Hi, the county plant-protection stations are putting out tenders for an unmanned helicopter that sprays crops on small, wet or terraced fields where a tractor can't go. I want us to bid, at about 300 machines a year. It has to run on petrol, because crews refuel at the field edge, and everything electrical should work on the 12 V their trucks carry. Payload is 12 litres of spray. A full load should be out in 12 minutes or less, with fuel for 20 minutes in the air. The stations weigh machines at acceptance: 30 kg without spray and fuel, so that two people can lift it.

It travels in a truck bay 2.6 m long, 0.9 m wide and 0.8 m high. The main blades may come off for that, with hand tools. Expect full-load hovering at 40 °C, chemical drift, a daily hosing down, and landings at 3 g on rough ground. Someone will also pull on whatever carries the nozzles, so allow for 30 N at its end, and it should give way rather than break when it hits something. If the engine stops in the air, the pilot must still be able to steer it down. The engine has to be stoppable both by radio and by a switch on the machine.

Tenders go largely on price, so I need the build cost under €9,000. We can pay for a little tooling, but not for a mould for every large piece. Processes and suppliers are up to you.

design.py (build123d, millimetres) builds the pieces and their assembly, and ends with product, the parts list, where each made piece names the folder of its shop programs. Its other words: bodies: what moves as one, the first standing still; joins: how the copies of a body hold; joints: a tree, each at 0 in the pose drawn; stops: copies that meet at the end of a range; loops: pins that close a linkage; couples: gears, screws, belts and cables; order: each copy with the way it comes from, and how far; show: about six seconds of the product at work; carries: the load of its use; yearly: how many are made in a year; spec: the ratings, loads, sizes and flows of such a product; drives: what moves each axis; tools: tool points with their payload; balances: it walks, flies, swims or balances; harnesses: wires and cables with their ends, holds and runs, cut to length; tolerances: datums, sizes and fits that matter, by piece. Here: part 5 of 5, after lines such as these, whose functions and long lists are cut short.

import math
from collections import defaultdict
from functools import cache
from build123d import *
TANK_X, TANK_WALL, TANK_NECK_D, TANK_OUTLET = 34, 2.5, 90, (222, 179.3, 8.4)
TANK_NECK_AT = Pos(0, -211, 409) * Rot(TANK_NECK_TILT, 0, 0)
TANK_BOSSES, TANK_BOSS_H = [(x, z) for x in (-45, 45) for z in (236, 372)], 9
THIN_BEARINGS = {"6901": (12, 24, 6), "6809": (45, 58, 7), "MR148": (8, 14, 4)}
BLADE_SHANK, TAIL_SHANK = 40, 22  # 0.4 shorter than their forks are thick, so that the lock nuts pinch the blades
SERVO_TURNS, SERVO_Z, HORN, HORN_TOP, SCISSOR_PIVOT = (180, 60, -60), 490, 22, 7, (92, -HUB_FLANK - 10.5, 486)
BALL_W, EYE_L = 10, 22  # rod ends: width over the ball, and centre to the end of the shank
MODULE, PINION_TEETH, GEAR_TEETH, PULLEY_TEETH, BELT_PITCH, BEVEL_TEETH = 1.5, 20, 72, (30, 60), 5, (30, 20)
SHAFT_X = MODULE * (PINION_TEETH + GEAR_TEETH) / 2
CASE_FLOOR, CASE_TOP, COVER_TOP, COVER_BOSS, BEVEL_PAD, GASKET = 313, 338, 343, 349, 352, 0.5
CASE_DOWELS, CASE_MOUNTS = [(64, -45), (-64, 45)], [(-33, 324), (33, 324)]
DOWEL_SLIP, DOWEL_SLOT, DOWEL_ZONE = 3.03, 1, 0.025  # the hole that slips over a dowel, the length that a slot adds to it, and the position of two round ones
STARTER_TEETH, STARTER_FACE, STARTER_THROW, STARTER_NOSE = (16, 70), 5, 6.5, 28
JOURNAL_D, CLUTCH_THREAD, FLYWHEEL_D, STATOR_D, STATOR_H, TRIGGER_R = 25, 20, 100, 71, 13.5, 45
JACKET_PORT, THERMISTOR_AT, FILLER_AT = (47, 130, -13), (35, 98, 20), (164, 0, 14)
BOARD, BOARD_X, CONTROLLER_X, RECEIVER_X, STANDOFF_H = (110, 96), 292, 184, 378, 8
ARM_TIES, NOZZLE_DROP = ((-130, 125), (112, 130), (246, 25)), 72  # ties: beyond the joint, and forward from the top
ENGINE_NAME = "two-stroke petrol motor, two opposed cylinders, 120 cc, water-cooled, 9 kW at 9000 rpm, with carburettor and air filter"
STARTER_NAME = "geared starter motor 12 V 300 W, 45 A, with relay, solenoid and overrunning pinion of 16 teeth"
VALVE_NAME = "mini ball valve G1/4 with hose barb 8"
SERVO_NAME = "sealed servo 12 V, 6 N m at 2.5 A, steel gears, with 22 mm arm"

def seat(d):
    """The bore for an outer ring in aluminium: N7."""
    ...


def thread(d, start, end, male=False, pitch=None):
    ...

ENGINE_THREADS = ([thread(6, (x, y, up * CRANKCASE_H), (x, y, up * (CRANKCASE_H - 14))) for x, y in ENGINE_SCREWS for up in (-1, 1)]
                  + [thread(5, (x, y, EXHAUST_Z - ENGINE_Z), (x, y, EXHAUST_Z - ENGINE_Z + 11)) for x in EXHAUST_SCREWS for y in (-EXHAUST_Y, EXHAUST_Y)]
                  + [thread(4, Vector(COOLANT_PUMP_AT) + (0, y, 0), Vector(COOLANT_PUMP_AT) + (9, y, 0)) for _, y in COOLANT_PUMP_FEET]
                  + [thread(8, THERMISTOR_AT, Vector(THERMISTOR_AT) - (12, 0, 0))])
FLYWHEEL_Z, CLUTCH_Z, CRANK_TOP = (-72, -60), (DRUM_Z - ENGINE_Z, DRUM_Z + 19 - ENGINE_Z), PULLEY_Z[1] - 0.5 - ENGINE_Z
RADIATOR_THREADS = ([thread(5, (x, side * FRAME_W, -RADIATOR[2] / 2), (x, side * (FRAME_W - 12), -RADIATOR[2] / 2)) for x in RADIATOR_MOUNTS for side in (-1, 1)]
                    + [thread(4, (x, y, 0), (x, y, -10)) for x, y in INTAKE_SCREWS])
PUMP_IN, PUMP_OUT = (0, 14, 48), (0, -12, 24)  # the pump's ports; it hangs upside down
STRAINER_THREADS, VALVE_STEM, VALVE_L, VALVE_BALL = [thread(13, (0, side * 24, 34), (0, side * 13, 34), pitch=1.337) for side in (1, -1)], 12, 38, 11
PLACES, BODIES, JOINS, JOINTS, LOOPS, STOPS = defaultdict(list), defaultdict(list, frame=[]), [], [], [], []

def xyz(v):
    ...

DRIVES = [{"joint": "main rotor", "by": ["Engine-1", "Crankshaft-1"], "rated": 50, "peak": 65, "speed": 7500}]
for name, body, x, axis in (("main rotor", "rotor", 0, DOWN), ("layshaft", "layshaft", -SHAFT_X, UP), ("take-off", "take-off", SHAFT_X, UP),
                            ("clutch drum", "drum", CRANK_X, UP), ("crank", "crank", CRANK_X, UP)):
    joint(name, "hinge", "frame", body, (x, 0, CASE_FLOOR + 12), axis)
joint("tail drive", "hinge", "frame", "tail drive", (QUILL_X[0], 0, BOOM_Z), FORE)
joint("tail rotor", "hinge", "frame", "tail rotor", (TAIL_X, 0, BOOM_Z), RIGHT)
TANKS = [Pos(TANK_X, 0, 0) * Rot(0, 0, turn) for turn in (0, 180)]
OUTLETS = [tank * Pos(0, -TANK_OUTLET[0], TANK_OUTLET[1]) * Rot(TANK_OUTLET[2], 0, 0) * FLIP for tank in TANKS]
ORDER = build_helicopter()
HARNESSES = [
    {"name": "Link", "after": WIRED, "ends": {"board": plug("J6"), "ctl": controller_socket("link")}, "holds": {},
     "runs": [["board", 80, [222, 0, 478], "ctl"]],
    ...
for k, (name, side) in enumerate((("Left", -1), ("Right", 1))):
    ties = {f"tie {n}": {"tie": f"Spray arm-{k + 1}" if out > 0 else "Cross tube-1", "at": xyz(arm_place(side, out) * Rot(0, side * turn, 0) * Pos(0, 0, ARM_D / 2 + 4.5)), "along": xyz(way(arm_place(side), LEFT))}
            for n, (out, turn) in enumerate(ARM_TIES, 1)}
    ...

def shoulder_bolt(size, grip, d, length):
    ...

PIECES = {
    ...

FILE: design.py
    "Avionics deck": {"folder": "avionics_deck", "material": "aluminium 6061-T6", "finish": "black anodised"},
    "Tank carrier": {"folder": "tank_carrier", "material": "aluminium 6061-T6", "finish": "black anodised"},
    "Joint plate": {"folder": "joint_plate", "material": "aluminium 6061-T6", "finish": "aluminium"},
    "Engine plate": {"folder": "engine_plate", "material": "aluminium 6061-T6", "finish": "black anodised"},
    "Bearing deck": {"folder": "bearing_deck", "material": "aluminium 6061-T6", "finish": "black anodised"},
    "Servo mount": {"folder": "servo_mount", "material": "aluminium 6061-T6", "finish": "black anodised"},
    "Brace collar": {"folder": "brace_collar", "material": "aluminium 6061-T6", "finish": "black anodised"},
    "Antenna collar": {"folder": "antenna_collar", "material": "aluminium 6061-T6", "finish": "black anodised"},
    "Brace": {"folder": "brace", "material": "aluminium 6061-T6", "finish": "black anodised"},
    "Tail cover": {"folder": "tail_cover", "material": "aluminium 6061-T6", "finish": "black anodised"},
    "Spray arm": {"folder": "spray_arm", "material": "aluminium 6061-T6", "finish": "black anodised"},
    "Cross tube": {"folder": "cross_tube", "material": "aluminium 6061-T6", "finish": "black anodised"},
    "Beam": {"folder": "beam", "material": "aluminium 6061-T6", "finish": "aluminium"},
    "Cross bar": {"folder": "cross_bar", "material": "aluminium 6061-T6", "finish": "aluminium"},
    "Tank post": {"folder": "tank_post", "material": "aluminium 6061-T6", "finish": "aluminium"},
    "Lower post": {"folder": "lower_post", "material": "aluminium 6061-T6", "finish": "aluminium"},
    "Upper post": {"folder": "upper_post", "material": "aluminium 6061-T6", "finish": "aluminium"},
    "Chin post": {"folder": "chin_post", "material": "aluminium 6061-T6", "finish": "aluminium"},
    "Gear case": {"folder": "gear_case", "material": "aluminium 6061-T6", "finish": "aluminium"},
    "Gear cover": {"folder": "gear_cover", "material": "aluminium 6061-T6", "finish": "aluminium"},
    "Bevel housing": {"folder": "bevel_housing", "material": "aluminium 6061-T6", "finish": "aluminium"},
    "Large pulley": {"folder": "large_pulley", "material": "aluminium 6061-T6", "finish": "aluminium"},
    "Small pulley": {"folder": "small_pulley", "material": "aluminium 6061-T6", "finish": "aluminium"},
    "Pulley flange": {"folder": "pulley_flange", "material": "aluminium 6061-T6", "finish": "aluminium"},
    "Drum spacer": {"folder": "drum_spacer", "material": "aluminium 6061-T6", "finish": "aluminium"},
    "Boom": {"folder": "boom", "material": "aluminium 6061-T6", "finish": "aluminium"},
    "Quill": {"folder": "quill", "material": "aluminium 6061-T6", "finish": "aluminium"},
    "Drive tube": {"folder": "drive_tube", "material": "aluminium 6061-T6", "finish": "aluminium"},
    "Boom saddle": {"folder": "boom_saddle", "material": "aluminium 6061-T6", "finish": "aluminium"},
    "Saddle cap": {"folder": "saddle_cap", "material": "aluminium 6061-T6", "finish": "aluminium"},
    "Guard collar": {"folder": "guard_collar", "material": "aluminium 6061-T6", "finish": "aluminium"},
    "Servo collar": {"folder": "servo_collar", "material": "aluminium 6061-T6", "finish": "aluminium"},
    "Tail housing": {"folder": "tail_housing", "material": "aluminium 6061-T6", "finish": "aluminium"},
    "Tail spacer": {"folder": "tail_spacer", "material": "aluminium 6061-T6", "finish": "aluminium"},
    "Crank bracket": {"folder": "crank_bracket", "material": "aluminium 6061-T6", "finish": "aluminium"},
    "Clamp base": {"folder": "clamp_base", "material": "aluminium 6061-T6", "finish": "aluminium"},
    "Clamp cap": {"folder": "clamp_cap", "material": "aluminium 6061-T6", "finish": "aluminium"},
    "Scissor post": {"folder": "scissor_post", "material": "aluminium 6061-T6", "finish": "aluminium"},
    "Swash upper ring": {"folder": "swash_upper", "material": "aluminium 7075-T6", "finish": "aluminium"},
    "Swash lower ring": {"folder": "swash_lower", "material": "aluminium 7075-T6", "finish": "aluminium"},
    "Hub": {"folder": "hub", "material": "aluminium 7075-T6", "finish": "aluminium"},
    "Grip": {"folder": "grip", "material": "aluminium 7075-T6", "finish": "aluminium"},
    "Pitch arm": {"folder": "pitch_arm", "material": "aluminium 7075-T6", "finish": "aluminium"},
    "Driver arm": {"folder": "driver_arm", "material": "aluminium 7075-T6", "finish": "aluminium"},
    "Driver link": {"folder": "driver_link", "material": "aluminium 7075-T6", "finish": "aluminium"},
    "Tail grip": {"folder": "tail_grip", "material": "aluminium 7075-T6", "finish": "aluminium"},
    "Tail link": {"folder": "tail_link", "material": "aluminium 7075-T6", "finish": "aluminium"},
    "Tail yoke": {"folder": "tail_yoke", "material": "aluminium 7075-T6", "finish": "aluminium"},
    "Slider ring": {"folder": "slider_ring", "material": "aluminium 7075-T6", "finish": "aluminium"},
    "Bellcrank": {"folder": "bellcrank", "material": "aluminium 7075-T6", "finish": "aluminium"},
    "Leg": {"folder": "leg", "material": "aluminium 7075-T6", "finish": "black anodised"},
    "Battery strap": {"folder": "battery_strap", "material": "aluminium 5052-H32", "finish": "aluminium"},
    "Fuel strap": {"folder": "fuel_strap", "material": "aluminium 5052-H32", "finish": "aluminium"},
    "Skid": {"folder": "skid", "material": "aluminium 6061-T6", "finish": "aluminium"},
    "Skid bracket": {"folder": "skid_bracket", "material": "aluminium 6061-T6", "finish": "aluminium"},
    "Skid tab": {"folder": "skid_tab", "material": "aluminium 6061-T6", "finish": "aluminium"},
    "Muffler can": {"folder": "muffler_can", "material": "stainless steel 304", "finish": "stainless steel"},
    "Muffler end": {"folder": "muffler_end", "material": "stainless steel 304", "finish": "stainless steel"},
    "Exhaust pipe": {"folder": "exhaust_pipe", "material": "stainless steel 304", "finish": "stainless steel"},
    "Exhaust flange": {"folder": "exhaust_flange", "material": "stainless steel 304", "finish": "stainless steel"},
    "Tail guard": {"folder": "tail_guard", "material": "stainless steel 304", "finish": "stainless steel"},
    "Mast": {"folder": "mast", "material": "alloy steel 42CrMo4", "finish": "nickel"},
    "Tail shaft": {"folder": "tail_shaft", "material": "alloy steel 42CrMo4", "finish": "nickel"},
    "Tail hub": {"folder": "tail_hub", "material": "alloy steel 42CrMo4", "finish": "nickel"},
    "Spindle": {"folder": "spindle", "material": "alloy steel 42CrMo4", "finish": "steel"},
    "Stub shaft": {"folder": "stub_shaft", "material": "alloy steel 42CrMo4", "finish": "steel"},
    "Coupling": {"folder": "coupling", "material": "alloy steel 42CrMo4", "finish": "steel"},
    "Layshaft sleeve": {"folder": "layshaft_sleeve", "material": "alloy steel 42CrMo4", "finish": "steel"},
    "Main gear": {"folder": "main_gear", "material": "alloy steel 42CrMo4", "finish": "blackened steel"},
    "Layshaft": {"folder": "layshaft", "material": "alloy steel 42CrMo4", "finish": "blackened steel"},
    "Takeoff shaft": {"folder": "takeoff_shaft", "material": "alloy steel 42CrMo4", "finish": "blackened steel"},
    "Clutch drum": {"folder": "clutch_drum", "material": "alloy steel 42CrMo4", "finish": "blackened steel"},
    "Tail slider": {"folder": "tail_slider", "material": "phosphor bronze", "finish": "bronze"},
    "Damper": {"folder": "damper", "material": "rubber NBR", "finish": "black rubber"},
    "Bearing cushion": {"folder": "bearing_cushion", "material": "rubber NBR", "finish": "black rubber"},
    "Guard sleeve": {"folder": "guard_sleeve", "material": "silicone", "finish": "red rubber"},
    "Pad": {"folder": "pad", "material": "foam", "finish": "black foam"},
    "Case gasket": {"folder": "case_gasket", "material": "card", "finish": "grey card"},
    "Power board": {"folder": "power_board", "material": "FR4", "finish": "green plastic"},
    "Engine": {"bought": ENGINE_NAME, "finish": "aluminium", "material": "aluminium", "grams": 3300, "threads": ENGINE_THREADS},
    "Crankshaft": {"bought": ENGINE_NAME, "finish": "steel", "material": "steel", "grams": 560, "threads": [thread(6, (0, 0, CRANK_TOP), (0, 0, CRANK_TOP - 14)), thread(CLUTCH_THREAD, (0, 0, CLUTCH_Z[0]), (0, 0, CLUTCH_Z[1]), True, 1.5), thread(12, (0, 0, FLYWHEEL_Z[0] + 1), (0, 0, FLYWHEEL_Z[0] - 7), True, 1.25)]},
    "Throttle lever": {"bought": ENGINE_NAME, "finish": "steel", "material": "steel", "grams": 20, "threads": [thread(4, (HORN, 0, HORN_TOP), (HORN, 0, 2))]},
    "Flywheel": {"bought": "generator flywheel for the 120 cc engine, with magnets and a steel starter ring of 70 teeth", "finish": "steel", "material": "steel", "grams": 380},
    "Clutch": {"bought": "centrifugal clutch 78 mm, three lined shoes and springs, engages at 4000 rpm", "finish": "blackened steel", "material": "steel", "grams": 330, "threads": [thread(CLUTCH_THREAD, (0, 0, 0), (0, 0, 19), pitch=1.5)]},
    "Starter": {"bought": STARTER_NAME, "finish": "black paint", "material": "steel", "grams": 585},
    "Coolant pump": {"bought": "flange-mounted coolant pump 12 V 15 W, metal body", "finish": "aluminium", "material": "aluminium", "grams": 190},
    "Radiator": {"bought": "radiator 270 x 140 x 30 with filler neck; the mass includes its coolant", "finish": "dark grey paint", "material": "aluminium", "grams": 1270,
                 "threads": [*RADIATOR_THREADS, thread(22, FILLER_AT, Vector(FILLER_AT) - (0, 0, 10), True, 1.5)]},
    "Coolant bottle": {"bought": "expansion bottle 0.1 l, half full", "finish": "white plastic", "material": "PP", "grams": 90},
    "Ignition box": {"bought": "twin CDI ignition 12 V 1 A, supply isolated from the engine", "finish": "aluminium", "material": "aluminium", "grams": 170},
    "Battery": {"bought": "LiFePO4 starter battery 12.8 V 5 Ah, 150 A cranking, with protection board, thermistor and 60 A slow fuse", "finish": "blue plastic", "material": "ABS", "grams": 700},
    "Flight controller": {"bought": "helicopter flight controller with inertial sensor and governor, 5 V 2.5 W", "finish": "dark grey plastic", "material": "ABS", "grams": 120},
    "Receiver": {"bought": "radio receiver 2.4 GHz, 5 V 0.5 W", "finish": "black plastic", "material": "ABS", "grams": 25},
    "Height radar": {"bought": "height radar 24 GHz, 5 V 1.5 W", "finish": "black plastic", "material": "ABS", "grams": 60},
    "Antenna": {"bought": "GNSS antenna with compass, 5 V 0.5 W", "finish": "black plastic", "material": "ASA", "grams": 75},
    "Speed sensor": {"bought": "Hall gear-tooth sensor M8 with bonded seal, 5 V", "finish": "steel", "material": "steel", "grams": 15, "threads": [thread(8, (0, 0, 0), (0, 0, -24), True)]},
    "Stop switch": {"bought": "sealed toggle switch 12 V 15 A, bush M12", "finish": "black plastic", "material": "PA6", "grams": 28, "threads": [thread(12, (0, 0, 0), (0, 0, -11), True, 0.75)]},
    "Panel nut": {"bought": "panel nut M12x0.75", "finish": "steel", "material": "brass", "threads": [thread(12, (0, 0, 0), (0, 0, 3), pitch=0.75)]},
    "Standoff": {"bought": "hexagon spacer M3x8, male and female", "finish": "brass", "material": "brass", "threads": [thread(3, (0, 0, 0), (0, 0, -8), True), thread(3, (0, 0, STANDOFF_H), (0, 0, 1.5))]},
    "Servo": {"bought": SERVO_NAME, "finish": "black plastic", "material": "aluminium", "grams": 150},
    "Servo horn": {"bought": SERVO_NAME, "finish": "aluminium", "material": "aluminium", "grams": 12, "threads": [thread(4, (HORN, 0, HORN_TOP), (HORN, 0, 2))]},
    "Vent": {"bought": "breather plug M6", "finish": "brass", "material": "brass", "threads": [thread(6, (0, 0, 0), (0, 0, -8), True)]},
    "Drain plug": {"bought": "drain plug M6 with bonded seal", "finish": "steel", "material": "steel", "threads": [thread(6, (0, 0, 0), (0, 0, -8), True)]},
    "Mast seal": {"bought": "lip seal 25 x 35 x 7", "finish": "black rubber", "material": "rubber NBR"},
    "Layshaft seal": {"bought": "lip seal 20 x 30 x 7", "finish": "black rubber", "material": "rubber NBR"},
    "End cap": {"bought": "gearbox end cap seal EC 28 x 4", "finish": "black rubber", "material": "rubber NBR", "grams": 4},
    "Key": {"bought": "parallel key DIN 6885 A 6 x 6 x 22", "finish": "steel", "material": "steel"},
    "Freewheel": {"bought": "sprag freewheel CSK15PP, 17 N m", "finish": "steel", "material": "steel", "grams": 60},
    "Belt": {"bought": "toothed belt HTD 490-5M-30", "finish": "black rubber", "material": "rubber CR", "grams": 55},
    "Bevel wheel": {"bought": "hardened stock bevel gear, module 1.5, 30 teeth", "finish": "blackened steel", "material": "steel"},
    "Bevel pinion": {"bought": "hardened stock bevel gear, module 1.5, 20 teeth", "finish": "blackened steel", "material": "steel"},
    "Mitre gear": {"bought": "hardened stock mitre gear, module 1.5, 20 teeth", "finish": "blackened steel", "material": "steel"},
    "End washer 6x20": {"bought": "washer 6.4 x 20 x 2", "finish": "steel", "material": "steel"},
    "End washer 6x15": {"bought": "washer 6.4 x 15 x 2", "finish": "steel", "material": "steel"},
    "Washer M10": {"bought": "ISO7089 M10"},
    "Damper shim": {"bought": "shim washer 15 x 19 x 2", "finish": "steel", "material": "steel"},
    "Thrust shim": {"bought": "shim washer 22 x 28 x 1", "finish": "steel", "material": "steel"},
    "Thrust 51102 housing ring": {"bought": "thrust ball bearing 51102", "finish": "steel", "material": "steel", "grams": 15},
    "Thrust 51102 shaft ring": {"bought": "thrust ball bearing 51102", "finish": "steel", "material": "steel", "grams": 8},
    "Swash ball": {"bought": "spherical plain bearing GE20C", "finish": "steel", "material": "steel"},
    "Swash socket": {"bought": "spherical plain bearing GE20C", "finish": "steel", "material": "steel"},
    "Circlip": {"bought": "spiral retaining ring without lugs, radial wall 3.25, for the DIN 471 groove of a 45 shaft", "finish": "blackened steel", "material": "spring steel", "flexible": True},
    "Rod end eye": {"bought": "rod end M4 female, wide ball", "finish": "steel", "material": "steel", "threads": [thread(4, (EYE_L, 0, 0), (11.6, 0, 0))]},
    "Rod end ball": {"bought": "rod end M4 female, wide ball", "finish": "steel", "material": "steel"},
    "Ball stud": {"bought": "ball joint 6, stud M3, cup 8", "finish": "steel", "material": "steel", "threads": [thread(3, (0, 0, 0), (0, 0, -5), True)]},
    "Ball cup": {"bought": "ball joint 6, stud M3, cup 8", "finish": "black plastic", "material": "acetal"},
    "Shell grommet": {"bought": "grommet 4 x 9 x 11", "finish": "black rubber", "material": "rubber EPDM"},
    "Spray pump": {"bought": "diaphragm pump 12 V 36 W, 2 l/min at 3 bar", "finish": "black plastic", "material": "PP", "grams": 560, "threads": [thread(13, PUMP_OUT, Vector(PUMP_OUT) + (12, 0, 0), pitch=1.337)]},
    "Flow meter": {"bought": "turbine flow meter G1/4 with outlet tee, 5 V", "finish": "white plastic", "material": "acetal", "grams": 35, "threads": [thread(13, (0, 0, 0), (0, 0, -9), True, 1.337)]},
    "Strainer": {"bought": "strainer 50 mesh with inlet tee G1/4", "finish": "black plastic", "material": "PP", "grams": 60, "threads": STRAINER_THREADS},
    "Tank cap": {"bought": "vented screw cap 90 with foam liner", "finish": "white plastic", "material": "HDPE", "grams": 45, "threads": [thread(TANK_NECK_D, (0, 0, 0), (0, 0, -15), pitch=3)]},
    "Filler neck": {"bought": "spin-weld filler neck, thread 90", "finish": "white plastic", "material": "HDPE", "threads": [thread(TANK_NECK_D, (0, 0, 15), (0, 0, 0), True, 3)]},
    "Fuel cap": {"bought": "fuel cap 36 with seal, pick-up, filter, fill port and vent port", "finish": "black plastic", "material": "acetal", "grams": 30, "threads": [thread(36, (0, 0, 0), (0, 0, -13), pitch=3)]},
    "Tank boss": {"bought": "spin-weld boss with brass insert M6", "finish": "white plastic", "material": "HDPE", "grams": 7, "threads": [thread(6, (0, 0, TANK_BOSS_H), (0, 0, 1))]},
    "Tank outlet": {"bought": "spin-weld hose barb 8", "finish": "white plastic", "material": "HDPE"},
    "Nozzle body": {"bought": "nozzle body with 25 mm tube clip and anti-drip valve", "finish": "black plastic", "material": "PA6", "grams": 55, "threads": [thread(19, (0, 0, 8 - NOZZLE_DROP), (0, 0, -NOZZLE_DROP), True, 1.5)]},
    "Nozzle tip": {"bought": "flat-fan nozzle 120-015 in its cap, 0.6 l/min at 3 bar", "finish": "#1f9a86 plastic", "material": "acetal", "grams": 6, "threads": [thread(19, (0, 0, 6), (0, 0, 0), pitch=1.5)]},
    "Main switch": {"bought": "sealed locking toggle switch 12 V 20 A, bush M12", "finish": "black plastic", "material": "PA6", "grams": 28, "threads": [thread(12, (0, 0, 0), (0, 0, -11), True, 0.75)]},
    "Charge socket": {"bought": "two-pole panel socket 5 A with cap, bush M12", "finish": "black plastic", "material": "PA6", "grams": 12, "threads": [thread(12, (0, 0, 0), (0, 0, -11), True, 0.75)]},
    "Fuel valve": {"bought": "self-sealing refuelling coupling for petrol, bush M12", "finish": "aluminium", "material": "aluminium", "grams": 14, "threads": [thread(12, (0, 0, 0), (0, 0, -11), True, 0.75)]},
    "Clinch nut": {"bought": "CLINCH M4", "finish": "steel"},
    "Main blade bolt": shoulder_bolt("ISO 7379 10", BLADE_SHANK, 8, 13),
    "Tail blade bolt": shoulder_bolt("5", TAIL_SHANK, 4, 7),
    "Washer M8": {"bought": "ISO7089 M8"},
    "Tail thrust shim": {"bought": "shim washer DIN 988 10 x 16 x 0.5", "finish": "steel", "material": "steel"},
    "Flat key": {"bought": "parallel key DIN 6885-3 A 5 x 3 x 18", "finish": "steel", "material": "steel"},
    "Outer key": {"bought": "parallel key DIN 6885 A 2 x 2 x 18", "finish": "steel", "material": "steel"},
    "Shell washer": {"bought": "large washer ISO 7093 M4", "finish": "stainless steel", "material": "stainless steel"},
    "Spring pin": {"bought": "spring pin ISO 8752 3 x 16, as fitted", "finish": "blackened steel", "material": "spring steel"},
    "Exhaust gasket": {"bought": "graphite exhaust gasket for the 120 cc engine", "finish": "dark grey paint", "material": "graphite", "grams": 4},
    "Hub bolt": shoulder_bolt("ISO 7379 8", 40, 6, 11),
    "Washer M6": {"bought": "ISO7089 M6"},
    "Thrust F8 housing ring": {"bought": "thrust ball bearing F8-16M", "finish": "steel", "material": "steel"},
    "Thrust F8 shaft ring": {"bought": "thrust ball bearing F8-16M", "finish": "steel", "material": "steel"},
    "Washer M4": {"bought": "heavy washer DIN 7349 M4, 4.3 x 12 x 1.6", "finish": "steel", "material": "steel"},
    "Slider keeper": {"folder": "slider_keeper", "material": "stainless steel 304", "finish": "stainless steel"},
    "Gear shim": {"bought": "shim washer DIN 988 20 x 26 x 1", "finish": "steel", "material": "steel"},
    "Starter pinion": {"bought": STARTER_NAME, "finish": "steel", "material": "steel", "grams": 35},
    "Generator stator": {"bought": "three-phase generator stator 200 W for the 120 cc engine, class H", "finish": "copper", "material": "steel", "grams": 190},
    "Crank pickup": {"bought": "Hall pickup of the CDI ignition, with screened lead, 150 C", "finish": "black plastic", "material": "PPS-GF40", "grams": 9},
    "Trigger magnet": {"bought": "MAGNET 6x3"},
    "Pump seal": {"bought": "ORING 12x2", "material": "rubber EPDM"},
    "Coolant sensor": {"bought": "coolant temperature sensor M8, NTC 10k, with bonded seal", "finish": "brass", "material": "brass", "threads": [thread(8, (0, 0, 0), (0, 0, -10), True)]},
    "Radiator cap": {"bought": "radiator pressure cap 1.1 bar with seal and return valve", "finish": "aluminium", "material": "aluminium", "grams": 20, "threads": [thread(22, (0, 0, 0), (0, 0, -9), pitch=1.5)]},
    "Avionics hood": {"folder": "avionics_hood", "material": "PA12", "finish": "dark grey plastic"},
    "Fuse box": {"bought": "sealed blade fuse box 12 V with negative bus: 15 A board, 15 A generator, 5 A charge socket", "finish": "black plastic", "material": "PA6", "grams": 40},
    "Regulator": {"bought": "potted three-phase regulator-rectifier 14.2 V 14 A for LiFePO4, 105 C", "finish": "aluminium", "material": "aluminium", "grams": 110},
    "Front strip": {"folder": "front_strip", "material": "PA12", "finish": "white plastic"},
    "Rear strip": {"folder": "rear_strip", "material": "PA12", "finish": "white plastic"},
    "Chin strip": {"folder": "chin_strip", "material": "PA12", "finish": "white plastic"},
    "Spine post": {"folder": "spine_post", "material": "aluminium 6061-T6", "finish": "aluminium"},
    "Seam insert": {"bought": "INSERT M3x4"},
    "Seam screw": {"bought": "ISO7380 M3x6", "finish": "white paint"},
    "Spine screw": {"bought": "ISO7380 M4x12", "finish": "white paint"},
    "Arm leaf": {"folder": "arm_leaf", "material": "aluminium 6061-T6", "finish": "aluminium"},
    "Clamp spacer": {"folder": "clamp_spacer", "material": "aluminium 6061-T6", "finish": "aluminium"},
    "Fold bolt": shoulder_bolt("ISO 7379 8", 12, 6, 11),
    "Friction washer": {"bought": "acetal thrust washer 8.2 x 30 x 1", "finish": "black plastic", "material": "acetal"},
    "Disc spring": {"bought": "disc spring washer DIN 2093 A16, 1.25 high, pressed to 1 with 950 N", "finish": "stainless steel", "material": "stainless spring steel 301"},
    "Ball plunger": {"bought": "stainless spring plunger M6 with ball, 30 N", "finish": "blackened steel", "material": "stainless steel", "threads": [thread(6, (0, 0, 10), (0, 0, 0.2), True)]},
    "Tank valve": {"bought": VALVE_NAME, "finish": "black plastic", "material": "PP", "grams": 12, "threads": [thread(13, (0, 0, 0), (0, 0, -9), True, 1.337)]},
    "Valve handle": {"bought": VALVE_NAME, "finish": "blue plastic", "material": "PP", "grams": 2},
    "Hose grommet": {"bought": "grommet 15 x 20 x 23", "finish": "black rubber", "material": "rubber EPDM"},
    "Flywheel nut": {"bought": "all-metal thin lock nut M12x1.25", "finish": "steel", "material": "steel", "threads": [thread(12, (0, 0, 0), (0, 0, 6), pitch=1.25)]},
}
STANDARDS = {"Cap screw": "ISO4762", "Button screw": "ISO7380", "Set screw": "ISO4026", "Threaded rod": "ROD", "Lock nut": "ISO10511", "Pin": "ISO2338"}
for name in PLACES:
    kind, _, size = name.rpartition(" ")
    if kind in STANDARDS:
        PIECES[name] = {"bought": f"{STANDARDS[kind]} {size}", "finish": "blackened steel" if "screw" in kind else "steel"}
    elif kind == "Pivot screw":
        d = int(size[0])
        PIECES[name] = {"bought": f"shoulder screw {size}, M{d - 1}", "material": "steel", "finish": "blackened steel", "threads": [thread(d - 1, (0, 0, 0), (0, 0, -d - 1), True)]}
    elif size in ("inner", "outer"):
        number = kind.split()[1]
        PIECES[name] = {"bought": f"sealed ball bearing {number}", "material": "steel", "finish": "steel"} if number in THIN_BEARINGS else {"bought": f"BEARING {number}"}

product = {
    "name": "Unmanned crop-spraying helicopter",
    "yearly": 300,
    "pieces": PIECES,
    "bodies": dict(BODIES),
    "joins": JOINS,
    "joints": JOINTS,
    "stops": STOPS,
    "loops": LOOPS,
    "couples": [
        {"follows": "layshaft", "drive": "main rotor", "ratio": GEAR_TEETH / PINION_TEETH, "between": ["Layshaft-1", "Main gear-1"]},
        {"follows": "take-off", "drive": "main rotor", "ratio": GEAR_TEETH / PINION_TEETH, "between": ["Takeoff shaft-1", "Main gear-1"]},
        {"follows": "clutch drum", "drive": "layshaft", "between": ["Small pulley-1", "Large pulley-1"], "belt": "Belt-1"},
        {"follows": "crank", "drive": "clutch drum", "ratio": 1, "between": ["Clutch-1", "Clutch drum-1"], "friction": True},
        {"follows": "tail drive", "drive": "take-off", "ratio": BEVEL_TEETH[0] / BEVEL_TEETH[1], "between": ["Bevel pinion-1", "Bevel wheel-1"]},
        {"follows": "tail rotor", "drive": "tail drive", "ratio": 1, "between": ["Mitre gear-2", "Mitre gear-1"]}],
    "drives": DRIVES,
    "tools": [{"on": f"Spray tank {name}-1", "at": xyz(tank * Pos(0, -205, 290)), "payload_kg": 6} for name, tank in zip(("left", "right"), TANKS)],
    "balances": True,
    "carries": [{"on": [f"Spray tank {name}-1"], "newtons": 60} for name in ("left", "right")],
    # The dowel holes of case and cover are reamed in the set-up that bores the seats. Datums: the joint face, and the seats of layshaft and take-off
    "tolerances": {name: {"datums": [[0, -60, face], *([x, seat(35) / 2, bore] for x in (-SHAFT_X, SHAFT_X))],
                          "features": [{"at": [x, y, hole], "size": "H7", "position": DOWEL_ZONE} for x, y in CASE_DOWELS]}
                   for name, face, bore, hole in (("Gear case", CASE_TOP - GASKET - CASE_FLOOR, -5, 21), ("Gear cover", 0, 5, 2))},
    "harnesses": HARNESSES,
    "order": ORDER,
    "show": [
        {"move": {"left fold": 90, "right fold": 90, "starter pinion": STARTER_THROW}, "seconds": 0.7},
        {"move": {"left fold": 0, "right fold": 0, "starter pinion": 0, "throttle servo": -30, "swash servo 1": -18, "swash servo 2": -18, "swash servo 3": -18}, "seconds": 0.8},
        {"move": {"main rotor": 90, "throttle servo": 30, "swash servo 1": 14, "swash servo 2": 14, "swash servo 3": 14, "tail servo": 7}, "seconds": 1.6},
        {"move": {"main rotor": 225, "swash servo 1": -22, "swash servo 2": 12, "swash servo 3": 12, "tail servo": -7}, "seconds": 1.8, "steady": True},
        {"move": {"main rotor": 360, "throttle servo": 0, "swash servo 1": 0, "swash servo 2": 0, "swash servo 3": 0, "tail servo": 0}, "seconds": 1.8, "steady": True}],
    # 47.5 kg at take-off; at 1250 rpm a main blade and its grip pull with 8 kN (51102: 17 kN static).
    # At 6750 rpm a tail blade and its grip pull with 1.4 kN (F8-16M: 3.5 kN static), and the tail rotor gives up to 60 N, where 65 N m ask 46
    "spec": {"grams": 30000, "volts": 12,
             "flows": [{"of": "water", "bar": 0, "in": xyz(tank * TANK_NECK_AT * Pos(0, 0, -5)), "out": xyz(outlet * Pos(0, 0, 14)), "bore": 5} for tank, outlet in zip(TANKS, OUTLETS)]},
}
